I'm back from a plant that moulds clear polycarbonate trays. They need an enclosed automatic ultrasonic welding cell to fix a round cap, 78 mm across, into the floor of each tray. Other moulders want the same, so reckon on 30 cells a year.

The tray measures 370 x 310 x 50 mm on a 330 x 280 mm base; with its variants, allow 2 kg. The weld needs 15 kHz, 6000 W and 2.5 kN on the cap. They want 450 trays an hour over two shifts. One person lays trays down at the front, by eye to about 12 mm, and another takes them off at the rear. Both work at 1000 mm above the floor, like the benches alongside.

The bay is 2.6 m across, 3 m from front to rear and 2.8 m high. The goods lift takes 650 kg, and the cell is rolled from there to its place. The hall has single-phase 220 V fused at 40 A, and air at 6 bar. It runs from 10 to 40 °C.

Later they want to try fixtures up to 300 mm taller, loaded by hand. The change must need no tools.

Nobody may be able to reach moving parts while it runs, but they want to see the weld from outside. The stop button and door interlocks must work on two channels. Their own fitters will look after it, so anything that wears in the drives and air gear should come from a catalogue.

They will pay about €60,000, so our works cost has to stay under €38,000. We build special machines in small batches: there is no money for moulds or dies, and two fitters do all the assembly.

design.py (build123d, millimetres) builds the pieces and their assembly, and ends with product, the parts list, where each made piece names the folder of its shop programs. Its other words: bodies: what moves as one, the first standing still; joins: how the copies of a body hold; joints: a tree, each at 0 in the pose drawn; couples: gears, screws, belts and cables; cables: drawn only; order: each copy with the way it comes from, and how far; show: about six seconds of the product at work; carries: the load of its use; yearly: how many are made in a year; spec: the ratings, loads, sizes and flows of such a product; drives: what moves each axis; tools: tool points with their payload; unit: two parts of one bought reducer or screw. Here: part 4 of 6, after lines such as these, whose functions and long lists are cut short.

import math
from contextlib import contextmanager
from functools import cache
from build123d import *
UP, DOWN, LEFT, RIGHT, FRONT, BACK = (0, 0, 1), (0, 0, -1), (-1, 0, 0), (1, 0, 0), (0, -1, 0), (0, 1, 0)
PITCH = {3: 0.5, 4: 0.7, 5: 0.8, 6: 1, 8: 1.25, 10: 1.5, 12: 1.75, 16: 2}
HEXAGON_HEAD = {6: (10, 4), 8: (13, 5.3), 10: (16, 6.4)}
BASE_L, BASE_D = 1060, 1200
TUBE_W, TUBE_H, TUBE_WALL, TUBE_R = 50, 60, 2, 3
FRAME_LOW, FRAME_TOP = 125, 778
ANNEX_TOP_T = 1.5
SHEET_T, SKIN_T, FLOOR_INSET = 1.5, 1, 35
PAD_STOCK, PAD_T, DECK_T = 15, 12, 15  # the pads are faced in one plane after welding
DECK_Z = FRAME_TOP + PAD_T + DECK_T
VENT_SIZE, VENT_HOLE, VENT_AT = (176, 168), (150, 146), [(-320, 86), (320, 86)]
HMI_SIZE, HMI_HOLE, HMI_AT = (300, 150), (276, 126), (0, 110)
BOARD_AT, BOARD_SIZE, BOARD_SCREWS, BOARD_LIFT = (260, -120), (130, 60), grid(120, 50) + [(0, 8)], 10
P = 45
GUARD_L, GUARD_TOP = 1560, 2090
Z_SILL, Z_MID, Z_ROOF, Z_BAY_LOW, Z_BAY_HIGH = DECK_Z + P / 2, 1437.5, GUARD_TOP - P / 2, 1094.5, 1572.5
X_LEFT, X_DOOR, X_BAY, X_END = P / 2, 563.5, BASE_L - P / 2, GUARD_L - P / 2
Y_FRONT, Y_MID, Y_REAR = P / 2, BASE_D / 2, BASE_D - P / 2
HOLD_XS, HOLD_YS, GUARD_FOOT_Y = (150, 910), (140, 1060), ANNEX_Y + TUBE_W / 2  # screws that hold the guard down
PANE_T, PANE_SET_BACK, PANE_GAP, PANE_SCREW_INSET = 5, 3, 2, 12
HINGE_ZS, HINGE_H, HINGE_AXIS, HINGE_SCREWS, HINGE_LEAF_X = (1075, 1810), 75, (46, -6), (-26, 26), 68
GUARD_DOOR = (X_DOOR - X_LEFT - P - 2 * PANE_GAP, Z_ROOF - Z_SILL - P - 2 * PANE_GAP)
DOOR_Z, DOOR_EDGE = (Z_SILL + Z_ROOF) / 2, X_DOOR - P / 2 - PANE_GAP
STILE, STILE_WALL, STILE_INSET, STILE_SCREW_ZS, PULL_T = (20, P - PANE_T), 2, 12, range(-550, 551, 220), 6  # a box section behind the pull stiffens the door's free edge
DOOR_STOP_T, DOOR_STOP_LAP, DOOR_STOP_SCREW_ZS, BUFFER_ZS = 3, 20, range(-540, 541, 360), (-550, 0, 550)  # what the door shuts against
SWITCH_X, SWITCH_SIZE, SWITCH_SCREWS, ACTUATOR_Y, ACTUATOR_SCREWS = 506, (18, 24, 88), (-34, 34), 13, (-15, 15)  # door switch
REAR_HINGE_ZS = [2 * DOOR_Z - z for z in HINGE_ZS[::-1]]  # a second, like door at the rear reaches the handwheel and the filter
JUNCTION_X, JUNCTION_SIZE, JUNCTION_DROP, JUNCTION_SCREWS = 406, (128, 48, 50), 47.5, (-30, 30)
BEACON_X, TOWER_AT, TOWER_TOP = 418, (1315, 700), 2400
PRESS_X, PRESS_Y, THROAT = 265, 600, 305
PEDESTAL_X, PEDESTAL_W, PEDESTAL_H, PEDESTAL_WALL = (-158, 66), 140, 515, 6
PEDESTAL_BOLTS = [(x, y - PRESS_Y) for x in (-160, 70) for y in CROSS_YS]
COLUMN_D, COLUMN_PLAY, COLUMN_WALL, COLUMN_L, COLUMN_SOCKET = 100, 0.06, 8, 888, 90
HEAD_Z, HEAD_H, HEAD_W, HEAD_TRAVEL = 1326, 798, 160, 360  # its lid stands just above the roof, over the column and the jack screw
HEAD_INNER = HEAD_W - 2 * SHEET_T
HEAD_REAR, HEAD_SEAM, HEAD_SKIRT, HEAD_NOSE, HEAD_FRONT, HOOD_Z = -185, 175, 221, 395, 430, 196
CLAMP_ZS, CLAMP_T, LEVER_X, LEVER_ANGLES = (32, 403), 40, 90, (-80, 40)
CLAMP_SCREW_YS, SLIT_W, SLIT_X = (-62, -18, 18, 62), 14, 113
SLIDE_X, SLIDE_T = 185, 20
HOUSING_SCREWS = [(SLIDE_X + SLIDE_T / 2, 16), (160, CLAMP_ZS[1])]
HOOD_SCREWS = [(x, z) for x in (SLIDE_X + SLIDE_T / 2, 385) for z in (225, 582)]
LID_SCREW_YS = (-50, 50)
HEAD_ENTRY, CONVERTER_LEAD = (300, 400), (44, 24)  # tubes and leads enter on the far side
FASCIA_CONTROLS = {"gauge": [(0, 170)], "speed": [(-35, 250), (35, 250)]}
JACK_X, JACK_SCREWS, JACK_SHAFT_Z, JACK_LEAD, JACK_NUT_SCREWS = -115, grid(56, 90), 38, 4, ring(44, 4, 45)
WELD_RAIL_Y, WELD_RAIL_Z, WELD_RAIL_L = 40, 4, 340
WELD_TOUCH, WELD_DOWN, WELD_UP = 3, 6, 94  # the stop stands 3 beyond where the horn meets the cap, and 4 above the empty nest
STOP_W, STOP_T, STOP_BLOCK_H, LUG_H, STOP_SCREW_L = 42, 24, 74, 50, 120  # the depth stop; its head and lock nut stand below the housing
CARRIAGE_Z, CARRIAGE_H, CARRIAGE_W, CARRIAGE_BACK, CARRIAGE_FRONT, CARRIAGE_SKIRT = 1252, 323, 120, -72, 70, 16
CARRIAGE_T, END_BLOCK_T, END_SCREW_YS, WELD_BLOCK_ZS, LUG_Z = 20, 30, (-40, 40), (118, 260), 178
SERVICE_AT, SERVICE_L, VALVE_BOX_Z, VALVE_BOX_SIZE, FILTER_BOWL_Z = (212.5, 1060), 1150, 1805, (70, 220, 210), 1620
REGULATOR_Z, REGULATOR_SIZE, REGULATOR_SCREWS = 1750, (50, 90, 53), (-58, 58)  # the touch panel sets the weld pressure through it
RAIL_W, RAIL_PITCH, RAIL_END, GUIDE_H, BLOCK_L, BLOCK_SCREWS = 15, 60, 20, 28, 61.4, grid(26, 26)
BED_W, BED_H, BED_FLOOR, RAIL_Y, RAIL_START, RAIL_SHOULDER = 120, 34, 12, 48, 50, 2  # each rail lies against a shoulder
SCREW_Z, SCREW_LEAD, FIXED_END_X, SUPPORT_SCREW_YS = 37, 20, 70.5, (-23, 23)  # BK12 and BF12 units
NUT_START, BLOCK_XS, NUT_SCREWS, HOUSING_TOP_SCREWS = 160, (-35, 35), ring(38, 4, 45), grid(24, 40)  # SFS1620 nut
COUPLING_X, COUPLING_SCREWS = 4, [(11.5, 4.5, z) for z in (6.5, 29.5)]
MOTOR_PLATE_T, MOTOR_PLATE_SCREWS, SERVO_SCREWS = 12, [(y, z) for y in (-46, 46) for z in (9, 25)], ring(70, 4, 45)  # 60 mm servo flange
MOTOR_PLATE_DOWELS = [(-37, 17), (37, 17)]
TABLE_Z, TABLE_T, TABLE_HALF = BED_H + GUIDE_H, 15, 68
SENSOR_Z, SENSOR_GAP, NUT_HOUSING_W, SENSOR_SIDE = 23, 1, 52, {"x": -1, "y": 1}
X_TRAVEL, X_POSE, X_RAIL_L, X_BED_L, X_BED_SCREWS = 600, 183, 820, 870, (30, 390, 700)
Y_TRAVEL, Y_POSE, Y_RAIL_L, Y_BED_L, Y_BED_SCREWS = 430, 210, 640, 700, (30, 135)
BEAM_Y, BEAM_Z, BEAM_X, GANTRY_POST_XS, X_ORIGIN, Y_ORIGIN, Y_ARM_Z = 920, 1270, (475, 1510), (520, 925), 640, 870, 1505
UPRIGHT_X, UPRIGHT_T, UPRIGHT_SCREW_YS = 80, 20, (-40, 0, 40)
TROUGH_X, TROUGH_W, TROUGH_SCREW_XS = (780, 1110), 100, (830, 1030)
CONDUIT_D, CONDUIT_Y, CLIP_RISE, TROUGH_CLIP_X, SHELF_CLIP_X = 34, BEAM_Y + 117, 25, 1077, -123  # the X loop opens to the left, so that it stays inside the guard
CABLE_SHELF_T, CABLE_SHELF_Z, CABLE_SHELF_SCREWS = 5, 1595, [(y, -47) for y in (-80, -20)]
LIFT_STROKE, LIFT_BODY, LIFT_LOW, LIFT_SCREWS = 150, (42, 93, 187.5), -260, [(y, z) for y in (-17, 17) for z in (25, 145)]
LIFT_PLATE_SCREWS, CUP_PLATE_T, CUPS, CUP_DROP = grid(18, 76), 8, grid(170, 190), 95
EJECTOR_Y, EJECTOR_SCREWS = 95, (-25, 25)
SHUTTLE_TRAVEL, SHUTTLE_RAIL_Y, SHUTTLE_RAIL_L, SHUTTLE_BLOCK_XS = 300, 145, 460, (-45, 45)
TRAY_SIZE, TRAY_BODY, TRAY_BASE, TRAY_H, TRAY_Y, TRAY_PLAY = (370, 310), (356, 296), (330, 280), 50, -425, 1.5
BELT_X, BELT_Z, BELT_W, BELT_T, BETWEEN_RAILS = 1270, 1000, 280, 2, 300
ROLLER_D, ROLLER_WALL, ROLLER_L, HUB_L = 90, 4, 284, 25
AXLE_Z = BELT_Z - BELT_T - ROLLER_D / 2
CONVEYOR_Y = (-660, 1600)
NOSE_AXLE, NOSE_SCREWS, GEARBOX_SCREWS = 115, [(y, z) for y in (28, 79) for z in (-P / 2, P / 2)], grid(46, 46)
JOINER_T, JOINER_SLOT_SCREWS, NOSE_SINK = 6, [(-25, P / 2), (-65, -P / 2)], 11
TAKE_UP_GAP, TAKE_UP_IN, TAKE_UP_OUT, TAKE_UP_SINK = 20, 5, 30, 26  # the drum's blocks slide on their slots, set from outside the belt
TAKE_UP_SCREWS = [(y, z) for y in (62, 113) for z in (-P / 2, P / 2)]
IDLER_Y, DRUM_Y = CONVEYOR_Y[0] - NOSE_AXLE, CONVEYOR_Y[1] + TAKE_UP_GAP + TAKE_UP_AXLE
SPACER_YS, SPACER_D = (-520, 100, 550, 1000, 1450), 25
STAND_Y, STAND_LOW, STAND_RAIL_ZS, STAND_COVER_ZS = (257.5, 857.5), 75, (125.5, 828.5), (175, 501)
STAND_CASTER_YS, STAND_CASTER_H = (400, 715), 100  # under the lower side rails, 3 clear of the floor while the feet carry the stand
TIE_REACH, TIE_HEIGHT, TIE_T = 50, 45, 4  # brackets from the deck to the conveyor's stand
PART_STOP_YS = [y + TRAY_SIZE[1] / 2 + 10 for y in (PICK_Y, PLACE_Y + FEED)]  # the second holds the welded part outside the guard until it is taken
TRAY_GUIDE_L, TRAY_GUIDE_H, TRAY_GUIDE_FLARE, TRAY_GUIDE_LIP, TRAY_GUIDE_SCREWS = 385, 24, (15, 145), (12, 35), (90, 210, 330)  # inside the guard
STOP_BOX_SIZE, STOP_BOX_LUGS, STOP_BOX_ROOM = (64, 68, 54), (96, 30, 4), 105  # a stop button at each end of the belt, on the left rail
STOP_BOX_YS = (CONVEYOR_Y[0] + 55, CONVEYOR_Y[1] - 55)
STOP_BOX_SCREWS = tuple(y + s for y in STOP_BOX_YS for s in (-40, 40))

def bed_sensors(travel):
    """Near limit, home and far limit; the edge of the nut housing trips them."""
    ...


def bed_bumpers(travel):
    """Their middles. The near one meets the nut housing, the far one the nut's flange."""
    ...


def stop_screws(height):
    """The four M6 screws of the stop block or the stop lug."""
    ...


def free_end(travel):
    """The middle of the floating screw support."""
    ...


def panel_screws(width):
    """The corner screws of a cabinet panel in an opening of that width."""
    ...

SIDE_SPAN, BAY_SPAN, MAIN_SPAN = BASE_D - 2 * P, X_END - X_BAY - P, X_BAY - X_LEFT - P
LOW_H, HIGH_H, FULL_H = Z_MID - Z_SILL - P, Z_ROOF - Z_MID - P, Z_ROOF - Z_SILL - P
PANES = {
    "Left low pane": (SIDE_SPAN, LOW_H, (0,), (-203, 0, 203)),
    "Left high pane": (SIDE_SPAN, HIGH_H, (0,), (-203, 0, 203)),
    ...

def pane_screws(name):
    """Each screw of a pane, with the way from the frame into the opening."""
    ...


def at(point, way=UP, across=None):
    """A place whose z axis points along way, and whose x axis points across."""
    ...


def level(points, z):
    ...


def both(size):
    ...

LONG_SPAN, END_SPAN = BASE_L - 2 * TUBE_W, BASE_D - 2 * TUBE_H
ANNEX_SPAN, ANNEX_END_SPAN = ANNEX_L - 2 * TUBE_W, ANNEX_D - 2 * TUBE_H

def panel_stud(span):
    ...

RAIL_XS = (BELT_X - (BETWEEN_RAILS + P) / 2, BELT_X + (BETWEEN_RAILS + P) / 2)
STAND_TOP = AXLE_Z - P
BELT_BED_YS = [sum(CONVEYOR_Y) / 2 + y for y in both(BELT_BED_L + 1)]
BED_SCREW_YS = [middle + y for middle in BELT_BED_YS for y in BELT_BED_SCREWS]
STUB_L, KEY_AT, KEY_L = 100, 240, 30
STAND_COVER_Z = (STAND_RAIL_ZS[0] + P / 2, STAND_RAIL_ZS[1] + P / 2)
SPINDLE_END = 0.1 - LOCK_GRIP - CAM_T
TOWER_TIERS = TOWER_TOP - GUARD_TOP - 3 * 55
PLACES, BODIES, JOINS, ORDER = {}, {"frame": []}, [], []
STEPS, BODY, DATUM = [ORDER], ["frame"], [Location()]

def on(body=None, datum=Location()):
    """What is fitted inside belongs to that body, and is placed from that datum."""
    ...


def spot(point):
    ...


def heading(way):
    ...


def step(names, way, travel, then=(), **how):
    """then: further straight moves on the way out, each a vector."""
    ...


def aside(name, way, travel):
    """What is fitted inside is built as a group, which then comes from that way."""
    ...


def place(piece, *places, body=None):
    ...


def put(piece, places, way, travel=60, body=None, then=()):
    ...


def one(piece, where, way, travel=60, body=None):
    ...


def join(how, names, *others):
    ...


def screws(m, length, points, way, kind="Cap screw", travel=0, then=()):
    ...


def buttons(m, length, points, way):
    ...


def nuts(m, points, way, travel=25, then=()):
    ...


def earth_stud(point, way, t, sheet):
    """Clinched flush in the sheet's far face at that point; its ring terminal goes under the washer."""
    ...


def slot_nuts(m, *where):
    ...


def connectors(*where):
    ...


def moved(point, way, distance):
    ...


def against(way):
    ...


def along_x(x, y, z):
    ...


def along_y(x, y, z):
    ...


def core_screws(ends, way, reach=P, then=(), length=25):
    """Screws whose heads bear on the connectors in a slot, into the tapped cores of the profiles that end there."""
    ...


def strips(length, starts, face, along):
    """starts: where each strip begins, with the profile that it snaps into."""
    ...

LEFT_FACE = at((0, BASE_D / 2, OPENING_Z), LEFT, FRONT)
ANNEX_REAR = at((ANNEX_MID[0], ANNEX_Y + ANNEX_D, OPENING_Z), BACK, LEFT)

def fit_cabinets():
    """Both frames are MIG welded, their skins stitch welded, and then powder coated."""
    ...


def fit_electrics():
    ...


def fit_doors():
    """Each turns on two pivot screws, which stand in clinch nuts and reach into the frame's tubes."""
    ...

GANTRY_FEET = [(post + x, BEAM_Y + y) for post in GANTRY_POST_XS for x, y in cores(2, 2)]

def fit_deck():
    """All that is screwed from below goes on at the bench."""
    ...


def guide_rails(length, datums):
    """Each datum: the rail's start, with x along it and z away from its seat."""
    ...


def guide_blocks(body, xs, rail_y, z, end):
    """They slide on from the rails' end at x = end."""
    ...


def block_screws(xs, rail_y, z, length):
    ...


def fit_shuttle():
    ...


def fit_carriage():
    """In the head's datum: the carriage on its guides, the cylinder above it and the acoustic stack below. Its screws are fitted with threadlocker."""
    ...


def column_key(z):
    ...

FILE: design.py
def fit_press():
    top = DECK_Z + PEDESTAL_H
    with on(datum=Pos(PRESS_X, PRESS_Y, 0)):
        with aside("pedestal", UP, 60):
            pedestal = one("Press pedestal", (0, 0, DECK_Z), UP)
            join("press", column_key(top - COLUMN_SOCKET / 2), pedestal)
            join("press", one("Column", (0, 0, top - COLUMN_SOCKET), UP, 110), pedestal)
        screws(12, 45, level(PEDESTAL_BOLTS, FRAME_TOP - TUBE_WALL), DOWN, travel=130, then=[(-1200, 0, 0)])
        nut_z = HEAD_Z + CLAMP_ZS[1] - CLAMP_T / 2
        with on(datum=Pos(JACK_X, 0, top)):
            step(place("Jack gearbox", (0, 0, 0)) + place("Jack screw", (0, 0, 0), body="jack screw") + place("Jack shaft", at((0, 0, JACK_SHAFT_Z), BACK), body="handwheel") + place("Jack nut", (0, 0, nut_z - top), body="head"), UP, 60)
            screws(6, 20, level(JACK_SCREWS, 10), UP)
    with on("head", Pos(PRESS_X, PRESS_Y, HEAD_Z)):
        face = SLIDE_X + SLIDE_T
        with aside("head", UP, 1150):
            one("Slide plate", (SLIDE_X, 0, 0), UP)
            one("Lower clamp", (0, 0, CLAMP_ZS[0]), LEFT)
            one("Upper clamp", (0, 0, CLAMP_ZS[1]), LEFT)
            screws(8, 25, [(face - 9, y, z) for y in CLAMP_SCREW_YS for z in CLAMP_ZS], RIGHT, travel=40)
            one("Stop block", (face, 0, 0), RIGHT)
            screws(6, 30, [(face + STOP_T - 6.5, y, z) for y, z in stop_screws(STOP_BLOCK_H)], RIGHT, travel=40)
            nuts(10, [(face + STOP_T / 2, 0, 0)], DOWN)
            one("Depth stop screw", at((face + STOP_T / 2, 0, CARRIAGE_Z + LUG_Z - WELD_DOWN - HEAD_Z - STOP_SCREW_L), DOWN, BACK), DOWN, STOP_SCREW_L + 5)
            fit_carriage()
        screws(6, 50, [(JACK_X + x, y, CLAMP_ZS[1] + CLAMP_T / 2) for x, y in JACK_NUT_SCREWS], UP)
        join("press", column_key(CLAMP_ZS[0]), "Lower clamp-1")
        with aside("housing", UP, 820):
            join("weld", one("Near housing", (0, 0, 0), FRONT), one("Far housing", (0, 0, 0), BACK))
        for s, cover in ((-1, "Near cover"), (1, "Far cover")):
            buttons(5, 10, [(x, s * HEAD_W / 2, z) for x, z in HOUSING_SCREWS], (0, s, 0))
            one(cover, at(((HEAD_SEAM + HEAD_NOSE) / 2, s * HEAD_W / 2 + SHEET_T * (s > 0), (HOOD_Z + HEAD_H) / 2), FRONT, RIGHT), (0, s, 0))
            buttons(5, 12, [(x, s * (HEAD_W / 2 + SHEET_T), z) for x, z in HOOD_SCREWS[:2]], (0, s, 0))
        join("snap", one("Snap bush", at((HEAD_ENTRY[0], HEAD_W / 2 + SHEET_T, HEAD_ENTRY[1]), BACK), BACK, 20), "Far cover-1")
        with aside("fascia", RIGHT, 80):
            fascia = one("Fascia", (HEAD_FRONT, 0, HOOD_Z), UP)
            for s in (-1, 1):
                join("press", put("Clinch nut M5", [at((x, s * HEAD_INNER / 2, z), (0, -s, 0)) for x, z in HOOD_SCREWS[2:]], (0, -s, 0), 10), fascia)
            for piece, places in zip(("Pressure gauge", "Speed control"), FASCIA_CONTROLS.values()):
                put(piece, [at((HEAD_FRONT, y, HOOD_Z + z), RIGHT) for y, z in places], RIGHT, 50)
                put("Panel nut", [at((HEAD_FRONT - SHEET_T, y, HOOD_Z + z), LEFT) for y, z in places], LEFT, 45)
        for s in (-1, 1):
            buttons(5, 8, [(x, s * (HEAD_W / 2 + SHEET_T), z) for x, z in HOOD_SCREWS[2:]], (0, s, 0))
        one("Head lid", ((HEAD_FRONT + HEAD_REAR) / 2, 0, HEAD_H), UP)
        buttons(5, 10, [(SLIDE_X + SLIDE_T / 2, y, HEAD_H + SHEET_T) for y in LID_SCREW_YS], UP)
        for body, z, angle in zip(("lower lever", "upper lever"), CLAMP_ZS, map(math.radians, LEVER_ANGLES)):
            one("Clamp lever", at((LEVER_X, -HEAD_INNER / 2, z), FRONT, (math.cos(angle), 0, math.sin(angle))), FRONT, 120, body)
    with on("handwheel", at((PRESS_X + JACK_X, PRESS_Y + HEAD_W / 2 + 12, top + JACK_SHAFT_Z), BACK)):
        one("Handwheel", (0, 0, 0), UP, 30)
        screws(6, 10, [(0, 16, 9)], BACK, "Set screw")


def fit_roller(body, y, corners):
    """A roller with its bearings and the two blocks that carry it."""
    driven = body == "drum"
    with on(body, at((BELT_X, y, AXLE_Z), RIGHT)):
        shaft = one("Drum shaft" if driven else "Idler shaft", (0, 0, 0), UP)
        hubs = [one("Roller hub", (0, 0, -ROLLER_L / 2), DOWN)]
        shell = one("Roller tube", (0, 0, 0), UP, ROLLER_L + 130)
        hubs.append(one("Roller hub", at((0, 0, ROLLER_L / 2), DOWN), UP, 155))
        join("press", hubs, shell, shaft)
        for way in (DOWN, UP):
            seat = at((0, 0, way[2] * BETWEEN_RAILS / 2), way)
            join("press", step(place("Bearing inner ring", seat) + place("Bearing outer ring", seat, body="frame"), way, 125)[0], shaft)
    for corner, piece in zip(corners, ("Take-up block", "Gearbox block") if driven else ("Nose block",) * 2):
        with on(datum=corner):
            one(piece, (0, TAKE_UP_GAP * driven, 0), RIGHT, 125)


def fit_belt_unit():
    inner = [x - s * P / 2 for x, s in zip(RAIL_XS, (-1, 1))]
    low, high = AXLE_Z - P / 2, AXLE_Z + P / 2
    ends = [[at((x, y, AXLE_Z), (0, 0, i * j), (i, 0, 0)) for x, i in zip(inner, (-1, 1))] for y, j in zip(CONVEYOR_Y, (-1, 1))]
    rails = [one("Left conveyor rail", along_y(RAIL_XS[0], CONVEYOR_Y[0], AXLE_Z), UP)]
    put("Rail spacer", [along_x(inner[0], y, low) for y in SPACER_YS], RIGHT)
    rails.append(one("Right conveyor rail", along_y(RAIL_XS[1], CONVEYOR_Y[0], AXLE_Z), RIGHT))
    for x, rail_x, way in zip(inner, RAIL_XS, (LEFT, RIGHT)):
        connectors([(x, y, low) for y in SPACER_YS], against(way), BACK, CONVEYOR_Y[1])
        core_screws([(x, y, low) for y in SPACER_YS], way)
        connectors([(rail_x, y, STAND_TOP) for y in STAND_Y], DOWN, BACK, CONVEYOR_Y[1])
        slot_nuts(5, [moved((rail_x, y, high), way, P / 2) for y in TRAY_GUIDE_SCREWS + STOP_BOX_SCREWS * (way == LEFT)], way, BACK, CONVEYOR_Y[1])
        slot_nuts(6, [(x, y, high) for y in BED_SCREW_YS], against(way), BACK, CONVEYOR_Y[1])
        slot_nuts(6, [(rail_x, y, AXLE_Z + P) for y in PART_STOP_YS], UP, BACK, CONVEYOR_Y[1])
    put("Belt bed", [(BELT_X, y, BELT_Z - BELT_T) for y in BELT_BED_YS], UP)
    for x, way in zip(inner, (RIGHT, LEFT)):
        buttons(6, 12, [moved((x, y, high), way, SHEET_T) for y in BED_SCREW_YS], way)
    for corner, piece in zip(ends[0] + ends[1], ["Joiner"] * 2 + ["Take-up joiner"] * 2):
        with on(datum=corner):
            slot_nuts(6, [(0, y, z) for y, z in JOINER_SLOT_SCREWS], LEFT, BACK, 0)
            one(piece, (0, 0, 0), LEFT, 30)
            screws(6, 16, [(-JOINER_T, y, z) for y, z in JOINER_SLOT_SCREWS], LEFT)
    nuts(8, [(x, CONVEYOR_Y[1], low) for x in RAIL_XS], BACK, 130)
    put("Take-up screw", [at((x, CONVEYOR_Y[1] + TAKE_UP_GAP - HEXAGON_HEAD[8][1], low), BACK) for x in RAIL_XS], BACK, 180)
    for body, corners, axle_y, way, sink, places in zip(("idler", "drum"), ends, (IDLER_Y, DRUM_Y), (FRONT, BACK), (NOSE_SINK, TAKE_UP_SINK), (NOSE_SCREWS, TAKE_UP_SCREWS)):
        with aside(body, way, 130):
            fit_roller(body, axle_y, corners)
        for corner in corners:
            with on(datum=corner):
                screws(6, P - sink + JOINER_T, [(P - sink, y, z) for y, z in places], RIGHT, travel=55)
    STEPS[-1].append({"put": place("Belt", (BELT_X, (IDLER_Y + DRUM_Y) / 2, AXLE_Z)), "in_place": "threaded"})  # drawn round the rollers and closed at its lace
    with on(datum=at((BELT_X, DRUM_Y, AXLE_Z), RIGHT)):
        join("press", one("Drum key", (0, 0, KEY_AT), RIGHT, 10, "drum"), "Drum shaft-1")
        face = BETWEEN_RAILS / 2 + P
        step(place("Gearmotor", (0, 0, face)) + place("Gearmotor sleeve", (0, 0, face), body="drum"), UP, 80)
        screws(6, 80, level(GEARBOX_SCREWS, face + 70), UP)
    return rails


def fit_conveyor():
    with aside("conveyor", UP, 900):
        corners = [(RAIL_XS[0], STAND_Y[0], 0), (RAIL_XS[1], STAND_Y[0], 90), (RAIL_XS[1], STAND_Y[1], 180), (RAIL_XS[0], STAND_Y[1], 270)]
        posts_at = [Location((x, y, STAND_LOW), turn) for x, y, turn in corners]
        one("Stand post", posts_at[0], UP)
        cross = put("Stand cross rail", [along_x(RAIL_XS[0] + P / 2, STAND_Y[0], z) for z in STAND_RAIL_ZS], RIGHT)
        one("Stand post", posts_at[1], RIGHT)
        put("Stand side rail", [along_y(x, STAND_Y[0] + P / 2, z) for x in RAIL_XS for z in STAND_RAIL_ZS], BACK)
        casters = [(x, y, STAND_RAIL_ZS[0] - P / 2) for x in RAIL_XS for y in STAND_CASTER_YS]
        slot_nuts(8, casters, DOWN, BACK, STAND_Y[1] - P / 2)
        put("Stand post", posts_at[2:], BACK)
        put("Stand cross rail", [along_x(RAIL_XS[0] + P / 2, STAND_Y[1], z) for z in STAND_RAIL_ZS], BACK)
        for x, way in zip(RAIL_XS, (LEFT, RIGHT)):
            butts = [moved((x, y, z), way, -P / 2) for y in STAND_Y for z in STAND_RAIL_ZS]
            connectors(butts, against(way), UP, STAND_TOP)
            core_screws(butts, way)
        for y, way in zip(STAND_Y, (FRONT, BACK)):
            butts = [moved((x, y, z), way, -P / 2) for x in RAIL_XS for z in STAND_RAIL_ZS]
            connectors(butts, against(way), UP, STAND_TOP)
            core_screws(butts, way)
            slot_nuts(5, [moved((x, y, z), way, P / 2) for x in RAIL_XS for z in STAND_COVER_ZS], way, UP, STAND_TOP)
        slot_nuts(6, [(RAIL_XS[0] - P / 2, y, DECK_Z + TIE_HEIGHT) for y in STAND_Y], LEFT, UP, STAND_TOP)
        nuts(8, [(x, y, STAND_LOW) for x, y, _ in corners], DOWN)
        put("Stand foot", [(x, y, 0) for x, y, _ in corners], DOWN, 40)
        put("Stand caster", [at(p, DOWN, BACK) for p in casters], DOWN, 30)
        strips(BETWEEN_RAILS, [((RAIL_XS[0] + P / 2, STAND_Y[0] - P / 2, STAND_RAIL_ZS[0]), cross[0])], FRONT, RIGHT)
        one("Stand cover", at((RAIL_XS[1] + P / 2 + SKIN_T, sum(STAND_Y) / 2, sum(STAND_COVER_Z) / 2), RIGHT, BACK), RIGHT, 400)
        for y, way in zip(STAND_Y, (FRONT, BACK)):
            buttons(5, 10, [moved((x, y, z), way, P / 2 + SKIN_T) for x in RAIL_XS for z in STAND_COVER_ZS], way)
        with aside("belt unit", UP, 60):
            rails = fit_belt_unit()
        core_screws([(x, y, STAND_TOP) for x, y, _ in corners], UP, 2 * P)
        for x, rail, way, guide in zip(RAIL_XS, rails, (LEFT, RIGHT), ("Left tray guide", "Right tray guide")):
            face = x + way[0] * P / 2
            room = STOP_BOX_ROOM * (way == LEFT)
            for start, end, z in ((*CONVEYOR_Y, -P / 2), (CONVEYOR_Y[0] + room, 0, P / 2), (TRAY_GUIDE_L, CONVEYOR_Y[1] - room, P / 2)):
                strips(end - start, [((face, start, AXLE_Z + z), rail)], way, BACK)
            strips(SIDE_SPAN, [((x, CONVEYOR_Y[0], AXLE_Z + P), rail)], UP, BACK)
            one(guide, (face, 0, AXLE_Z + P), way, 30)
            buttons(5, 20, [moved((face, y, AXLE_Z + P / 2), way, TRAY_GUIDE_LIP[0]) for y in TRAY_GUIDE_SCREWS], way)
        for y in PART_STOP_YS:
            one("Part stop", (BELT_X, y, AXLE_Z + P), UP)
            screws(6, 60, [(x, y, AXLE_Z + P + 52) for x in RAIL_XS], UP)
            one("Photo switch", at((BELT_X, y + 10, AXLE_Z + P + 28), BACK), BACK, 30)
        for y in STOP_BOX_YS:
            with on(datum=at((RAIL_XS[0] - P / 2, y, AXLE_Z + P / 2), LEFT, BACK)):
                step(place("Stop box", (0, 0, 0)) + place("Stop box head", (0, 0, STOP_BOX_SIZE[2] - 14)), UP, 30)
                buttons(5, 12, [(x, 0, STOP_BOX_LUGS[2]) for x in both(80)], UP)
    side = RAIL_XS[0] - P / 2
    put("Stand tie", [(side, y, DECK_Z) for y in STAND_Y], LEFT, 20)
    screws(8, 16, [(side - TIE_REACH, y, DECK_Z + TIE_T) for y in STAND_Y], UP)
    screws(6, 12, [(side - TIE_T, y, DECK_Z + TIE_HEIGHT) for y in STAND_Y], LEFT)


def fit_axis(name, travel, pose, rail_length, bed_screws):
    """In the axis's own datum: all of a servo axis but its table. Gives the table's place."""
    rotor, table, x, side = f"{name} screw", f"{name} table", NUT_START + pose, SENSOR_SIDE[name]
    bed = one(f"{name.upper()} bed", (0, 0, 0), UP)
    screws(6, 16, [(u, y, BED_FLOOR - 6.5) for u in bed_screws for y in both(P)], UP, travel=50)
    guide_rails(rail_length, [Pos(RAIL_START, s * RAIL_Y, BED_H) for s in (-1, 1)])
    guide_blocks(table, [x + u for u in BLOCK_XS], RAIL_Y, BED_H, RAIL_START + rail_length)
    with on(datum=Pos(0, 0, SCREW_Z)):
        with aside(f"{name} spindle", UP, 70):
            spindle, _ = step(place(f"{name.upper()} ball screw", along_x(0, 0, 0), body=rotor) + place("Ball nut", (x, 0, 0), body=table), UP, 10)
            with on(table, Pos(x, 0, 0)):
                one("Nut housing", (0, 0, 0), LEFT, x + 10)
                screws(5, 20, [(30, y, z) for y, z in NUT_SCREWS], RIGHT)
            step(place("Fixed support", (FIXED_END_X, 0, 0)) + place("Fixed support rings", (FIXED_END_X, 0, 0), body=rotor), LEFT, 70)
            one("Screw lock nut", at((FIXED_END_X - 17.5, 0, 0), LEFT), LEFT, 35, rotor)
            coupling = one("Coupling", along_x(COUPLING_X, 0, 0), LEFT, 25, rotor)
            join("press", step(place("Floating support", (free_end(travel), 0, 0)) + place("Floating support ring", (free_end(travel), 0, 0), body=rotor), RIGHT, 25)[1], spindle)
        put("Bumper", [Location((u, 0, 0), turn) for u, turn in zip(bed_bumpers(travel), (0, 180))], UP, 60)
        screws(6, 40, [(u, y, 6) for u in (FIXED_END_X, free_end(travel), *bed_bumpers(travel)) for y in SUPPORT_SCREW_YS], UP, travel=60)
    join("press", put("Small dowel", [along_x(-8, y, z) for y, z in MOTOR_PLATE_DOWELS], LEFT, 20), bed)
    one("Motor plate", (0, 0, 0), LEFT)
    screws(6, 25, [(-MOTOR_PLATE_T, y, z) for y, z in MOTOR_PLATE_SCREWS], LEFT)
    with on(datum=along_x(-MOTOR_PLATE_T, 0, SCREW_Z)):
        join("clamp", coupling, spindle, step(place("Servo stator", (0, 0, 0)) + place("Servo rotor", (0, 0, 0), body=rotor), DOWN, 40)[1])
        screws(5, 16, level(SERVO_SCREWS, -8), DOWN)
    with on(rotor, along_x(COUPLING_X, 0, SCREW_Z)):
        screws(3, 12, COUPLING_SCREWS, BACK, travel=30)
    put("Proximity switch", [at((u, side * BED_W / 2, SENSOR_Z), (0, side, 0)) for u in bed_sensors(travel)], (0, side, 0), 40)
    return Pos(x, 0, TABLE_Z)


def table_screws():
    block_screws(BLOCK_XS, RAIL_Y, 0, 12)
    screws(5, 16, level(HOUSING_TOP_SCREWS, TABLE_T - 7.5), UP, travel=28)


X_TABLE = X_ORIGIN + NUT_START + X_POSE
LIFT_AT = (X_TABLE + UPRIGHT_X - TABLE_Z - TABLE_T - LIFT_BODY[0] / 2, Y_ORIGIN - NUT_START - Y_POSE, Y_ARM_Z + LIFT_LOW)
GRIPPER_Z = LIFT_AT[2] - 16


def fit_conduit_clip(point, sheet_t):
    with on(datum=Pos(*point)):
        one("Conduit clip", (0, 0, 0), UP)
        screws(5, 16, [(0, 0, 5)], UP, "Button screw", 50)
        nuts(5, [(0, 0, -sheet_t)], DOWN)


TROUGH_FLOOR = BEAM_Z + 1.5 * P - 20 + SHEET_T
CABLE_SHELF_X = X_TABLE + UPRIGHT_X + UPRIGHT_T


def fit_handler():
    """The screws of its moving parts are fitted with threadlocker."""
    one("Gantry beam", along_x(BEAM_X[0], BEAM_Y, BEAM_Z + P), UP)
    connectors(level(GANTRY_FEET, BEAM_Z), DOWN, RIGHT, BEAM_X[1])
    core_screws(level(GANTRY_FEET, BEAM_Z), UP, 2 * P)
    slot_nuts(6, [(X_ORIGIN + x, BEAM_Y + y, BEAM_Z + 2 * P) for x in X_BED_SCREWS for y in both(P)], UP, RIGHT, BEAM_X[1])
    slot_z = BEAM_Z + 1.5 * P
    slot_nuts(6, [(x, BEAM_Y + P, slot_z) for x in TROUGH_SCREW_XS], BACK, RIGHT, BEAM_X[1])
    one("Cable trough", at((sum(TROUGH_X) / 2, BEAM_Y + P + TROUGH_W / 2, TROUGH_FLOOR - SHEET_T), DOWN, RIGHT), BACK)
    buttons(6, 12, [(x, BEAM_Y + P + SHEET_T, slot_z) for x in TROUGH_SCREW_XS], BACK)
    fit_conduit_clip((TROUGH_CLIP_X, CONDUIT_Y, TROUGH_FLOOR), SHEET_T)
    with on(datum=Pos(X_ORIGIN, BEAM_Y, BEAM_Z + 2 * P)):
        with on("x table", fit_axis("x", X_TRAVEL, X_POSE, X_RAIL_L, X_BED_SCREWS)):
            with aside("x table", UP, 60):
                one("X table", (0, 0, 0), UP)
                one("Arm upright", (UPRIGHT_X, 0, TABLE_T), UP)
                screws(8, 20, [(UPRIGHT_X + UPRIGHT_T / 2, y, 8.5) for y in UPRIGHT_SCREW_YS], DOWN, travel=35)
            table_screws()
    with on("x table", at((X_TABLE + UPRIGHT_X, Y_ORIGIN, Y_ARM_Z), LEFT, FRONT)):
        with on("y table", fit_axis("y", Y_TRAVEL, Y_POSE, Y_RAIL_L, Y_BED_SCREWS)):
            one("Y table", (0, 0, 0), UP)
            table_screws()
            one("Ejector", (0, EJECTOR_Y, TABLE_T), UP)
            screws(4, 35, [(x, EJECTOR_Y, TABLE_T + 24) for x in EJECTOR_SCREWS], UP)
    with on("x table", Pos(CABLE_SHELF_X, BEAM_Y, CABLE_SHELF_Z)):
        one("Cable shelf", (0, 0, 0), UP, 80)
        buttons(5, 16, [(CABLE_SHELF_T, y, z) for y, z in CABLE_SHELF_SCREWS], RIGHT)
        fit_conduit_clip((SHELF_CLIP_X, CONDUIT_Y - BEAM_Y, 0), CABLE_SHELF_T)
    with on("y table", Pos(*LIFT_AT)):
        step(place("Lift body", (0, 0, 0)) + place("Lift rods", (0, 0, 0), body="lift"), LEFT, 60)
        screws(6, 45, [(8 - LIFT_BODY[0] / 2, y, z) for y, z in LIFT_SCREWS], LEFT, travel=60)
    with on("lift", Pos(*LIFT_AT[:2], GRIPPER_Z)):
        one("Cup plate", (0, 0, -CUP_PLATE_T), DOWN, 30)
        screws(6, 16, level(LIFT_PLATE_SCREWS, -CUP_PLATE_T), DOWN)
        put("Cup holder", level(CUPS, 0), UP, 90)
        put("Cup holder nut", [at(p, DOWN) for p in level(CUPS, -CUP_PLATE_T)], DOWN, 80)
        put("Suction cup", level(CUPS, 0), DOWN, 15)


WALLS = (("front", Y_FRONT, BACK, HINGE_ZS), ("rear", Y_REAR, FRONT, REAR_HINGE_ZS))  # name, middle, the way inward, hinges


def fit_guard_frame():
    """Gives each member's copy by its place. A member takes its nuts and connectors before the next one shuts its slots."""
    m, stand, head = {}, DECK_Z + P, GUARD_TOP - P
    walls, left_zs, bay_zs = (Y_FRONT, Y_REAR), (Z_SILL, Z_MID, Z_ROOF), (Z_BAY_LOW, Z_BAY_HIGH)
    m["front corner"] = one("Front corner post", (X_LEFT, Y_FRONT, DECK_Z), UP)
    m["left sill"] = one("Left bottom rail", along_y(X_LEFT, P, Z_SILL), BACK)
    connectors([(X_LEFT, y, DECK_Z) for y in HOLD_YS], DOWN, BACK, BASE_D - P)
    m["left mid"], m["left top"] = put("Left rail", [along_y(X_LEFT, P, z) for z in (Z_MID, Z_ROOF)], BACK)
    m["rear corner"] = one("Rear corner post", (X_LEFT, Y_REAR, DECK_Z), BACK)
    for side, y, inward, hinge_zs in WALLS:
        inner = y + inward[1] * P / 2
        slot_nuts(5, [moved((X_LEFT, y, z + s), inward, -P / 2) for z in hinge_zs for s in HINGE_SCREWS], against(inward), UP, GUARD_TOP)
        connectors([(X_LEFT, inner, z) for z in left_zs], inward, UP, GUARD_TOP)
        connectors([(P, y, z) for z in (Z_SILL, Z_ROOF)], RIGHT, UP, GUARD_TOP)
        m[side + " sill"] = one("Bottom rail", along_x(P, y, Z_SILL), RIGHT)
        connectors([(x, y, DECK_Z) for x in HOLD_XS], DOWN, RIGHT, BASE_L - P)
        connectors([(X_DOOR, y, stand)], UP, RIGHT, BASE_L - P)
        m[side + " door"] = one("Door post", (X_DOOR, y, stand), UP)
        slot_nuts(5, [(X_DOOR, inner, DOOR_Z + z) for z in DOOR_STOP_SCREW_ZS], inward, UP, head)
        connectors([(X_DOOR + P / 2, y, Z_MID)], RIGHT, UP, head)
        m[side + " mid"] = one("Front mid rail", along_x(X_DOOR + P / 2, y, Z_MID), RIGHT)
        m[side + " bay"] = one("Bay post", (X_BAY, y, DECK_Z), RIGHT)
        connectors([(BASE_L - P, y, z) for z in (Z_SILL, Z_MID)], LEFT, UP, head)
        connectors([(BASE_L, y, z) for z in bay_zs], RIGHT, UP, head)
        m[side + " low"], m[side + " high"] = put("Bay rail", [along_x(BASE_L, y, z) for z in bay_zs], RIGHT)
        m[side + " end"] = one("End post", (X_END, y, stand), RIGHT)
        connectors([(GUARD_L - P, y, z) for z in bay_zs], LEFT, UP, head)
    m["end sill"] = one("End sill rail", along_y(X_END, 0, Z_SILL), DOWN)
    connectors([(X_END, y, stand) for y in (Y_FRONT, Y_MID, Y_REAR)], UP, BACK, BASE_D)
    connectors([(X_END, GUARD_FOOT_Y, DECK_Z)], DOWN, BACK, BASE_D)
    m["side post"] = one("Side post", (X_END, Y_MID, stand), UP)
    m["front top"] = one("Front top rail", along_x(P, Y_FRONT, Z_ROOF), UP)
    slot_nuts(8, [(BEACON_X, Y_FRONT, GUARD_TOP)], UP, RIGHT, GUARD_L)
    slot_nuts(5, [(JUNCTION_X + x, P, Z_ROOF) for x in JUNCTION_SCREWS], BACK, RIGHT, GUARD_L)
    m["roof"] = one("Roof rail", along_y(X_BAY, P, Z_ROOF), UP)
    connectors([(BASE_L, TOWER_AT[1], Z_ROOF)], RIGHT, BACK, BASE_D - P)
    m["lamp"] = one("Bay rail", along_x(BASE_L, TOWER_AT[1], Z_ROOF), UP)
    slot_nuts(8, [(*TOWER_AT, GUARD_TOP)], UP, RIGHT, GUARD_L - P)
    m["end top"] = one("End top rail", along_y(X_END, P, Z_ROOF), UP)
    connectors([(GUARD_L - P, TOWER_AT[1], Z_ROOF)], LEFT, BACK, BASE_D - P)
    connectors([(X_END, Y_MID, head)], DOWN, BACK, BASE_D - P)
    m["rear top"] = one("Rear top rail", along_x(P, Y_REAR, Z_ROOF), UP)
    for _, y, inward, _ in WALLS:
        butts = [moved((x, y, Z_ROOF), inward, P / 2) for x in (X_BAY, X_END)]
        connectors(butts, inward, RIGHT, GUARD_L)
        connectors([(x, y, head) for x in (X_DOOR, X_BAY, X_END)], DOWN, RIGHT, GUARD_L)
        core_screws(butts + [moved((X_LEFT, y, z), inward, P / 2) for z in left_zs], against(inward))
        core_screws([(X_DOOR + P / 2, y, Z_MID)] + [(BASE_L, y, z) for z in bay_zs], LEFT, then=[moved((0, 0, 0), inward, -200)])
        core_screws([(BASE_L - P, y, z) for z in (Z_SILL, Z_MID)], RIGHT, then=[moved((0, 0, 0), inward, -200)])
    core_screws([(P, y, z) for y in walls for z in (Z_SILL, Z_ROOF)] + [(BASE_L, TOWER_AT[1], Z_ROOF)], LEFT)
    core_screws([(GUARD_L - P, y, z) for y in walls for z in bay_zs] + [(GUARD_L - P, TOWER_AT[1], Z_ROOF)], RIGHT)
    standing = [(X_DOOR, y) for y in walls] + [(X_END, y) for y in (Y_FRONT, Y_MID, Y_REAR)]
    core_screws(level(standing, stand), DOWN)
    core_screws(level(standing + [(X_BAY, y) for y in walls], head), UP)
    return m


def turn_in(piece, seat, way, toward, member, travel=15):
    """A block that locks in a member's slot by a quarter turn."""
    join("clamp", step(place(piece, at(seat, way, toward)), way, travel, turn={"at": spot(seat), "axis": heading(way), "angle": 90}), member)


def fit_pane(name, centre, outward, across, left, right, bottom, top):
    with on(datum=at(centre, outward, across)):
        for (x, y), way in pane_screws(name):
            turn_in("Pane block", moved((x, y, -P / 2), way, -PANE_SCREW_INSET), way, UP, {RIGHT: left, LEFT: right, BACK: bottom, FRONT: top}[way], 50)  # from where the front stop button leaves the way free
        one(name, (0, 0, -PANE_SET_BACK - PANE_T), UP, 14)
        buttons(5, 16, level([p for p, _ in pane_screws(name)], -PANE_SET_BACK), UP)


def fit_guard_strips(m):
    for side, middle, inward, hinge_zs in WALLS:
        y, face = middle - inward[1] * P / 2, against(inward)
        hinge_edges = [DECK_Z, *(z + s * HINGE_H / 2 for z in hinge_zs for s in (-1, 1)), GUARD_TOP]
        for low, high in zip(hinge_edges[::2], hinge_edges[1::2]):
            strips(math.floor(high - low), [((X_LEFT, y, low), m[side + " corner"])], face, UP)
        strips(GUARD_TOP - DECK_Z, [((0, middle, DECK_Z), m[side + " corner"])], LEFT, UP)
        strips(GUARD_L - P, [((P, y, Z_ROOF), m[side + " top"])], face, RIGHT)
        strips(MAIN_SPAN, [((P, y, Z_SILL), m[side + " sill"])], face, RIGHT)
        strips(FULL_H + P, [((X_BAY, y, DECK_Z), m[side + " bay"])], face, UP)
        strips(FULL_H, [((X_DOOR, y, DECK_Z + P), m[side + " door"]), ((X_END, y, DECK_Z + P), m[side + " end"])], face, UP)
        strips(BAY_SPAN, [((BASE_L, y, Z_BAY_LOW), m[side + " low"]), ((BASE_L, y, Z_BAY_HIGH), m[side + " high"])], face, RIGHT)
        strips(X_BAY - X_DOOR - P, [((X_DOOR + P / 2, y, Z_MID), m[side + " mid"])], face, RIGHT)
    strips(SIDE_SPAN, [((0, P, z), m["left " + k]) for z, k in ((Z_SILL, "sill"), (Z_MID, "mid"), (Z_ROOF, "top"))], LEFT, BACK)
    strips(SIDE_SPAN, [((GUARD_L, P, Z_ROOF), m["end top"])], RIGHT, BACK)
    strips(BASE_D, [((GUARD_L, 0, Z_SILL), m["end sill"])], RIGHT, BACK)
    strips(FULL_H, [((GUARD_L, y, DECK_Z + P), m[k]) for y, k in ((Y_FRONT, "front end"), (Y_MID, "side post"), (Y_REAR, "rear end"))], RIGHT, UP)
    for k, point, way in (("front corner", (X_LEFT, Y_FRONT, GUARD_TOP), UP), ("rear corner", (X_LEFT, Y_REAR, GUARD_TOP), UP), ("front top", (GUARD_L, Y_FRONT, Z_ROOF), RIGHT),
                          ("rear top", (GUARD_L, Y_REAR, Z_ROOF), RIGHT), ("end sill", (X_END, 0, Z_SILL), FRONT), ("end sill", (X_END, BASE_D, Z_SILL), BACK)):
        join("press", one("End cap", at(point, way), way, 15), m[k])


REGULATOR_AT = (SERVICE_AT[0] + P / 2, SERVICE_AT[1] - P / 2, REGULATOR_Z)


def fit_air_service():
    x, y = SERVICE_AT[0] - P / 2, SERVICE_AT[1]
    box_screws = [(x, y - P / 2, VALVE_BOX_Z + z) for z in both(VALVE_BOX_SIZE[2] + 26)]
    bowl_screws = [(x, y + s, FILTER_BOWL_Z + 35) for s in both(P)]
    regulator_screws = [moved(REGULATOR_AT, UP, z) for z in REGULATOR_SCREWS]
    slot_nuts(6, box_screws + bowl_screws, LEFT, UP, DECK_Z + SERVICE_L)
    slot_nuts(6, regulator_screws, RIGHT, UP, DECK_Z + SERVICE_L)
    one("Valve box", at((x, y - P, VALVE_BOX_Z), LEFT, FRONT), LEFT, 130)
    one("Filter regulator", at((x, y, FILTER_BOWL_Z), LEFT, FRONT), LEFT, 130)
    screws(6, 12, [moved(p, LEFT, 4) for p in box_screws + bowl_screws], LEFT)
    one("Weld regulator", at(REGULATOR_AT, RIGHT, BACK), RIGHT)
    screws(6, 12, [moved(p, RIGHT, 3) for p in regulator_screws], RIGHT)


def fit_guard_door(body, hinge_post):
    """As at the front. The actuator's screws are hidden in the stile, and fitted with threadlocker."""
    stile_x, hinge_zs = DOOR_EDGE - STILE_INSET, [z + s for z in HINGE_ZS for s in HINGE_SCREWS]
    with aside(body + " stop", BACK, 60):
        one("Door stop", at((X_DOOR, P, DOOR_Z), BACK, RIGHT), BACK)
        one("Door switch", (SWITCH_X, P, DOOR_Z), FRONT, 20)
        buttons(5, 12, [(SWITCH_X, P + DOOR_STOP_T, DOOR_Z + z) for z in SWITCH_SCREWS], BACK)
    buttons(5, 12, [(X_DOOR, P + DOOR_STOP_T, DOOR_Z + z) for z in DOOR_STOP_SCREW_ZS], BACK)
    for z in BUFFER_ZS:
        turn_in("Door buffer", (P, Y_FRONT, DOOR_Z + z), RIGHT, FRONT, hinge_post)
    with aside(body, FRONT, 60):
        with on(body):
            one("Guard door", at((DOOR_EDGE - GUARD_DOOR[0] / 2, PANE_T, DOOR_Z), FRONT, RIGHT), FRONT)
            one("Door pull", (DOOR_EDGE, 0, DOOR_Z), FRONT)
            one("Door stile", (stile_x, PANE_T + STILE[1] / 2, DOOR_Z), BACK)
            screws(4, 12, [(stile_x, PANE_T + STILE_WALL, DOOR_Z + z) for z in STILE_SCREW_ZS], BACK, "Button screw", 60)
            one("Switch actuator", (stile_x - STILE[0] / 2, ACTUATOR_Y, DOOR_Z), LEFT, 20)
            screws(4, 12, [(stile_x - STILE[0] / 2 + STILE_WALL, ACTUATOR_Y, DOOR_Z + z) for z in ACTUATOR_SCREWS], RIGHT, "Button screw", 40)
            for z in HINGE_ZS:
                step(place("Hinge door leaf", (*HINGE_AXIS, z)) + place("Hinge post leaf", (*HINGE_AXIS, z), body="frame"), FRONT, 30)
            buttons(5, 16, [(HINGE_LEAF_X, -4, z) for z in hinge_zs], FRONT)
            put("Washer M5", [at((HINGE_LEAF_X, PANE_T, z), BACK) for z in hinge_zs], BACK, 15)
            nuts(5, [(HINGE_LEAF_X, PANE_T + 1, z) for z in hinge_zs], BACK)
    buttons(5, 12, [(X_LEFT, -4, z) for z in hinge_zs], FRONT)

def fit_guard():
    one("Guard spacer", (X_END, GUARD_FOOT_Y, FRAME_TOP + ANNEX_TOP_T + PAD_T), UP)
    with aside("guard", UP, 1400):
        m = fit_guard_frame()
    for points, out in (([(x, Y_FRONT) for x in HOLD_XS], FRONT), ([(x, Y_REAR) for x in HOLD_XS], BACK), ([(X_LEFT, y) for y in HOLD_YS], LEFT)):
        core_screws(level(points, DECK_Z), UP, then=[moved((0, 0, 0), out, 200)], length=20)
    core_screws([(X_END, GUARD_FOOT_Y, DECK_Z)], UP, length=30)
    fit_air_service()
    fit_guard_strips(m)
    one("Junction box", at((JUNCTION_X, P, Z_ROOF), BACK, LEFT), BACK, 30)
    buttons(5, 12, [(JUNCTION_X + x, P + 3, Z_ROOF) for x in JUNCTION_SCREWS], BACK)
    fit_guard_door("guard door", m["front corner"])
    with on(datum=Location((0, BASE_D, 2 * DOOR_Z), (180, 0, 0))):
        fit_guard_door("rear door", m["rear corner"])
    low, high = (Z_SILL + Z_MID) / 2, (Z_MID + Z_ROOF) / 2
    main, front, bay = (X_LEFT + X_BAY) / 2, (X_DOOR + X_BAY) / 2, (X_BAY + X_END) / 2
    for name, centre, outward, across, *frame in (
        ("Left low pane", (0, Y_MID, low), LEFT, FRONT, "rear corner", "front corner", "left sill", "left mid"),
        ("Left high pane", (0, Y_MID, high), LEFT, FRONT, "rear corner", "front corner", "left mid", "left top"),
        ("Front low pane", (front, 0, low), FRONT, RIGHT, "front door", "front bay", "front sill", "front mid"),
        ("Front high pane", (front, 0, high), FRONT, RIGHT, "front door", "front bay", "front mid", "front top"),
        ("Bay low pane", (bay, 0, (Z_BAY_LOW + Z_BAY_HIGH) / 2), FRONT, RIGHT, "front bay", "front end", "front low", "front high"),
        ("Bay high pane", (bay, 0, (Z_BAY_HIGH + Z_ROOF) / 2), FRONT, RIGHT, "front bay", "front end", "front high", "front top"),
        ("Bay low pane", (bay, BASE_D, (Z_BAY_LOW + Z_BAY_HIGH) / 2), BACK, LEFT, "rear end", "rear bay", "rear low", "rear high"),
        ("Bay high pane", (bay, BASE_D, (Z_BAY_HIGH + Z_ROOF) / 2), BACK, LEFT, "rear end", "rear bay", "rear high", "rear top"),
        ("Rear low pane", (front, BASE_D, low), BACK, LEFT, "rear bay", "rear door", "rear sill", "rear mid"),
        ("Rear high pane", (front, BASE_D, high), BACK, LEFT, "rear bay", "rear door", "rear mid", "rear top"),
        ("End pane", (GUARD_L, (Y_FRONT + Y_MID) / 2, DOOR_Z), RIGHT, BACK, "front end", "side post", "end sill", "end top"),
        ("End pane", (GUARD_L, (Y_MID + Y_REAR) / 2, DOOR_Z), RIGHT, BACK, "side post", "rear end", "end sill", "end top"),
        ("Main roof pane", (main, Y_MID, GUARD_TOP), UP, RIGHT, "left top", "roof", "front top", "rear top"),
        ("Front roof pane", (bay, (Y_FRONT + TOWER_AT[1]) / 2, GUARD_TOP), UP, RIGHT, "roof", "end top", "front top", "lamp"),
        ("Rear roof pane", (bay, (TOWER_AT[1] + Y_REAR) / 2, GUARD_TOP), UP, RIGHT, "roof", "end top", "lamp", "rear top"),
    ):
        fit_pane(name, centre, outward, across, *(m[k] for k in frame))
    for foot, parts in (((BEACON_X, Y_FRONT), [("Beacon base", 118), ("Lamp ring", 6), ("Amber tier", 49), ("Lamp ring", 6), ("Red tier", 49), ("Lamp ring", 6)]),
                        (TOWER_AT, [("Tower pole", TOWER_TIERS - 58), ("Tower body", 58), ("Green tier", 49), ("Lamp ring", 6), ("Amber tier", 49), ("Lamp ring", 6), ("Red tier", 49), ("Lamp ring", 6)])):
        step([place(piece, (*foot, GUARD_TOP + sum(h for _, h in parts[:k])))[0] for k, (piece, _) in enumerate(parts)], UP, 30)


def fit_panel(piece, span):
    with aside(piece.lower(), UP, 60):
        panel = one(piece, (0, 0, 0), UP)
        earth_stud(panel_stud(span), BACK, SHEET_T, panel)
    buttons(5, 8, level(panel_screws(span), 0), UP)
    return panel


def fit_panels():
    with on(datum=LEFT_FACE):
        panel = fit_panel("Left panel", END_SPAN)
        join("snap", put("Filter fan", level(VENT_AT, 0), UP, 70), panel)
        x, y = HMI_AT
        bezel, *bonded = step(place("Display bezel", (x, y, 0)) + place("Display glass", (x, y, 0)) + place("Display button", (x + 116, y - 20, 4)), UP, 60)
        join("snap", bezel, panel)
        join("glue", bonded, bezel)  # bonded by the panel's maker
    with on(datum=ANNEX_REAR):
        fit_panel("Annex rear panel", ANNEX_SPAN)


fit_cabinets()
fit_electrics()
fit_doors()
fit_deck()
fit_shuttle()
fit_press()
fit_conveyor()
fit_handler()
fit_guard()
fit_panels()
one("Work tray", (BELT_X, TRAY_Y, BELT_Z), UP, body="work")


def copies(name, piece):
    return [where * piece for where in PLACES[name]]


ALUMINIUM, PROFILE, STEEL, SHEET, WHITE, PALE = "aluminium 6061-T6", "aluminium 6063-T6", "mild steel S235", "steel DC01", "#e9eaec paint", "#e4e7e6 paint"
MADE = [
    (STEEL, WHITE, "Frame post, Long tube, Cross tube, Door sill tube, Door head tube, Left top tube, Left foot tube, Right top tube, Right foot tube, Annex long tube, Annex end tube, Annex foot tube, Annex tie tube, "
                   "Door mullion, Tie sleeve, Deck pad, Press pad, Panel tab, Backplate bar, Caster plate, Annex caster plate"),
    (SHEET, WHITE, "Main floor, Annex floor, Rear skin, Right skin, Annex end skin, Annex inner skin, Annex top, Left panel, Annex rear panel, Annex front panel, Niche, Left door, Right door, Door tongue"),
    (STEEL, "zinc steel", "Lock cam, Joiner, Take-up joiner, Stand tie, Cable shelf"),
    ("galvanised steel DX51D", "zinc steel", "Cable trough"),
    ("FR4", "green plastic", "Sensor board"),
    (PROFILE, "aluminium", "Front corner post, Rear corner post, Bay post, End post, Door post, Side post, Front top rail, Rear top rail, Bottom rail, Front mid rail, Bay rail, Left rail, "
                           "Left bottom rail, Roof rail, End top rail, End sill rail, Door pull, Door stile, Service post, Gantry post, Gantry beam, Left conveyor rail, Right conveyor rail, Stand post, Stand cross rail, Stand side rail"),
    ("PC", "#0a6fd6 clear", ", ".join([*PANES, "Guard door"])),
    ("cast iron", "#1c1e22 paint", "Press pedestal"),
    ("hardened shaft steel", "chrome", "Column"),
    (ALUMINIUM, "aluminium", "Deck, Guard spacer, Lower clamp, Upper clamp, Slide plate, Cylinder shelf, Carriage back, Carriage cheek, Stack seat, Thrust block, Levelling flange, Clamp ring, Rear rail bar, Front rail bar, Shock bracket, "
                             "Drive block, Shuttle plate, Nest, X bed, Y bed, Motor plate, Nut housing, X table, Arm upright, Y table, Cup plate, Rail spacer, Nose block, Take-up block, Gearbox block, Roller tube, Roller hub, Part stop"),
    ("steel C45", "blackened steel", "Stop block, Stop lug, Anvil, Idler shaft, Drum shaft"),
    ("alloy steel 42CrMo4", "steel", "Booster"),
    ("aluminium 7075-T6", "aluminium", "Horn"),
    ("aluminium 5052-H32", PALE, "Near housing, Far housing, Near cover, Far cover, Head lid, Carriage cover, Carriage side"),
    ("aluminium 5052-H32", "#1c1e22 paint", "Fascia"),
    ("aluminium 5052-H32", "aluminium", "Belt bed, Backplate, Door stop"),
    ("acetal (POM)", "#e6e6e0 plastic", "Left tray guide, Right tray guide"),
    ("stainless steel 304", "stainless steel", "Stand cover"),
]


def male(d, start, end, pitch=None):
    return {"male": True, "d": d, "pitch": pitch or PITCH[d], "from": start, "to": end}


def female(d, points, way, depth, pitch=None):
    return [{"male": False, "d": d, "pitch": pitch or PITCH[d], "from": p, "to": moved(p, way, -depth)} for p in points]


def stud(d, top, bottom, pitch=None):
    return [male(d, (0, 0, top), (0, 0, bottom), pitch)]


def socket(d, top, depth, pitch=None):
    return female(d, [(0, 0, top)], UP, depth, pitch)


def unit(name, finish, grams, material="steel", threads=(), **more):
    return {"bought": name, "finish": finish, "material": material, "grams": grams, **({"threads": list(threads)} if threads else {}), **more}


BLACK, GREY, LIGHT, ZINC = "black plastic", "#4a4e55 plastic", "#d9dad6 plastic", "zinc steel"
CASTER, FOOT, GUIDE, BALL_SCREW = "swivel caster 75 with brake, 150 kg", "levelling foot M16 x 100 with rubber pad", "linear guide HGH15CA, sealed", "ball screw SFS1620 C7"
LAMP, DISPLAY, STOP, LOCK = "LED stack light 24 V 4 W", "HMI touch panel 24 V 8 W", "emergency stop button 22 mm, two NC contacts", "flush cabinet key lock, quarter turn with detent, grip 30"
SERVO, JACK = "AC servo motor 60 mm 220 V 400 W 1.27 N m 3000 rpm with 17-bit encoder", "bevel gearbox screw jack 1:1 with self-locking lead screw Tr20x4"
LIFT, RODLESS = "guided air cylinder MGPM25-150 with air cushions, flow controls, reed switches and pilot check valve", "rodless air cylinder MY1B20-300 with flow controls and reed switches"
CYLINDER = "air cylinder ISO 15552 80 x 125 with extended rod, cushions, reed switches and pilot check valve"
GEARMOTOR, HINGE, CUP, DOOR_SWITCH = "AC motor 220 V 60 W, geared 25:1, with hollow shaft 15", "profile door hinge 75", "vacuum cup 30 on sprung holder M12, 40 mm stroke", "coded safety door switch 24 V, two channels, with holding magnet"
BK12, BF12 = "screw support unit BK12 with two angular contact bearings 7001", "screw support unit BF12 with ball bearing 6000"
FLOATER = "floating bracket MY-J20 for the rodless cylinder"
STOP_BOX = "emergency stop button in a box with lugs, two NC contacts"
BOUGHT = {
    "Caster fork": unit(CASTER, "black paint", 620), "Caster wheel": unit(CASTER, "black rubber", 190, "PA6"),
    "Levelling foot": unit(FOOT, "chrome", 640, threads=stud(16, 150, 52)), "Foot pad": unit(FOOT, "#9a5f33 rubber", 110, "rubber"),
    "Stand foot": unit("levelling foot M8 x 44", "chrome", 70, threads=stud(8, STAND_LOW + 16, 23)),
    "Stand caster": unit("swivel caster 75 with M8 stem, 50 kg", "black paint", 300, threads=stud(8, 0, -12)),
    "Mains gland": unit("cable gland M25", BLACK, 18, "PA6", stud(25, 0, -9, 1.5)), "Gland nut": unit("gland lock nut M25", BLACK, 5, "PA6", socket(25, 6, 6, 1.5)),
    "Small gland": unit("cable gland M20", BLACK, 12, "PA6", stud(20, 0, -9, 1.5)), "Small gland nut": unit("gland lock nut M20", BLACK, 4, "PA6", socket(20, 6, 6, 1.5)),
    "DIN rail": unit("DIN rail 35 x 7.5", ZINC, 180),
    "Main switch": unit("main switch 2-pole 220 V 40 A with earth terminal", GREY, 170, "PA6", socket(22, 0, 16, 1.5)),
    "Main switch handle": unit("padlockable handle for centre mounting, 22 mm", BLACK, 50, "PA6", stud(22, 0, -14, 1.5)),
    "Snap bush": unit("snap bush for a 60 mm hole", BLACK, 4, "PA6"), "Deck grommet": unit("snap-in brush grommet 120 x 50", BLACK, 25, "PA6"), "Conduit clip": unit("clip for corrugated conduit 34", BLACK, 14, "PA6"),
    "Branch breaker": unit("circuit breaker 2-pole 220 V C10", LIGHT, 220, "PA6"),
    "Main breaker": unit("circuit breaker 2-pole 220 V C40", LIGHT, 240, "PA6"), "Contactor": unit("safety contactor 40 A, coil 24 V", GREY, 420, "PA6"),
    "Power supply": unit("power supply 220 V to 24 V 10 A 240 W", "aluminium", 1000, "aluminium"), "PLC": unit("PLC 24 V, 36 in, 24 out, two pulse axes", GREY, 750, "ABS"),
    "Analogue module": unit("PLC analogue module 24 V, two inputs and one output of 0 to 10 V", GREY, 150, "ABS"),
    "Load cell amplifier": unit("strain gauge amplifier 24 V, 10 V excitation, 2 mV/V to 10 V at 2 kHz", GREY, 140, "PA6"),
    "Safety relay": unit("dual-channel safety relay 24 V, two instant contacts and two delayed by 0.3 s", "#e8c21a plastic", 200, "PA6"), "Belt controller": unit("motor speed controller 220 V 90 W", GREY, 260, "ABS"),
    "Terminal strip": unit("terminal blocks, 20 ways with earth terminals", "#9ea3a8 plastic", 380, "PA6"),
    "Servo drive": unit("servo drive 220 V 400 W, 2.8 A and 10 A peak, with safe torque off", GREY, 850, "ABS"), "Mains filter": unit("mains filter 250 V 40 A", ZINC, 800),
    "Board spacer": unit("hexagon spacer M3 x 10", "brass", 2, "brass", stud(3, 0, -6) + socket(3, BOARD_LIFT, 7)),
    "Generator": unit("ultrasonic generator 15 kHz 6000 W 220 V with frequency tracking, fans and overload cut-out", "#c9ccd0 paint", 18000),
    "Door washer": unit("thrust washer 6.4 x 12 x 2.45", LIGHT, 1, "acetal (POM)"),
    "Door grille": unit("vent grille 148 x 92", BLACK, 45, "ABS"),
    "Lock body": unit(LOCK, "#9a9ea3 paint", 130, "zinc"), "Lock spindle": unit(LOCK, "#8c2f39 paint", 25, "zinc", female(5, [(0, 0, SPINDLE_END)], DOWN, 10)),
    "Filter fan": unit("filter fan 120 mm 24 V 6 W", "#eceadf plastic", 420, "ABS"),
    "Display bezel": unit(DISPLAY, "#1d1f22 plastic", 900, "ABS"), "Display glass": unit(DISPLAY, "#46545e plastic", 60, "glass"), "Display button": unit(DISPLAY, "#e89a2a plastic", 4, "ABS"),
    "Stop button base": unit(STOP, "#eaa21c plastic", 90, "PA6", stud(22, 0, -14, 1.5)), "Stop button head": unit(STOP, "#b3161b plastic", 30, "PA6"),
    "Stop button nut": unit("ring nut M22 x 1.5", BLACK, 4, "PA6", socket(22, 6, 6, 1.5)),
    "Stop box": unit(STOP_BOX, "#eaa21c plastic", 190, "PA6"), "Stop box head": unit(STOP_BOX, "#b3161b plastic", 30, "PA6"),
    **{f"Slot nut M{m}": unit(f"T-slot nut 8, M{m}", ZINC, 12, threads=socket(m, -1.5, 9.5)) for m in (5, 6, 8)},
    "Slot connector": unit("profile connector plate, slot 8, for M8", ZINC, 12), "End cap": unit("profile end cap 45", BLACK, 7, "PA6"),
    "Door buffer": unit("quarter-turn door buffer clip, slot 8", GREY, 14, "PA6-GF30"), "Junction box": unit("junction box 128 x 48 x 50 with terminals, 24 V", BLACK, 160, "ABS"),
    "Pane block": unit("quarter-turn panel mounting clip, slot 8, M5", GREY, 14, "PA6-GF30", female(5, [(P / 2 - PANE_SET_BACK - PANE_T, 0, PANE_SCREW_INSET)], RIGHT, 14)),
    "Hinge post leaf": unit(HINGE, "aluminium", 70, "zinc"), "Hinge door leaf": unit(HINGE, "aluminium", 60, "zinc"),
    "Door switch": unit(DOOR_SWITCH, GREY, 80, "PA6", female(5, [(0, 0, z) for z in SWITCH_SCREWS], BACK, 11)),
    "Switch actuator": unit("coded magnet for the door switch, with two M4 inserts", GREY, 20, "PA6", female(4, [(0, 0, z) for z in ACTUATOR_SCREWS], RIGHT, 12)),
    "Beacon base": unit(LAMP, "#26282b plastic", 140, "ABS", stud(8, 0, -10)), "Tower pole": unit(LAMP, "#3a3d41 paint", 90, "aluminium", stud(8, 0, -10)), "Tower body": unit(LAMP, "#e8e8e6 plastic", 70, "ABS"),
    "Lamp ring": unit(LAMP, "#eeeeec plastic", 8, "ABS"), "Red tier": unit(LAMP, "#d81e34 plastic", 45, "PC"), "Amber tier": unit(LAMP, "#f58a1f plastic", 45, "PC"), "Green tier": unit(LAMP, "#129a5c plastic", 45, "PC"),
    **{f"Guide rail {n}": unit(GUIDE, "steel", round(1.45 * n)) for n in (WELD_RAIL_L, SHUTTLE_RAIL_L, Y_RAIL_L, X_RAIL_L)},
    "Guide block": unit(GUIDE, "steel", 180, threads=female(4, level(BLOCK_SCREWS, GUIDE_H), UP, 6)),
    "X ball screw": unit(BALL_SCREW, "steel", 1200, threads=stud(12, 41, 53, 1)), "Y ball screw": unit(BALL_SCREW, "steel", 950, threads=stud(12, 41, 53, 1)), "Ball nut": unit(BALL_SCREW, "steel", 230),
    "Fixed support": unit(BK12, "blackened steel", 350), "Fixed support rings": unit(BK12, "steel", 50), "Floating support": unit(BF12, "blackened steel", 290), "Floating support ring": unit(BF12, "steel", 12),
    "Screw lock nut": unit("bearing lock nut RN12, M12 x 1", "blackened steel", 14, threads=socket(12, 8, 8, 1)),
    "Coupling": unit("clamping disc coupling 32, bores 10 and 14", "aluminium", 60, "aluminium", [t for x, _, z in COUPLING_SCREWS for t in female(3, [(x, -0.5, z)], BACK, 10)]),
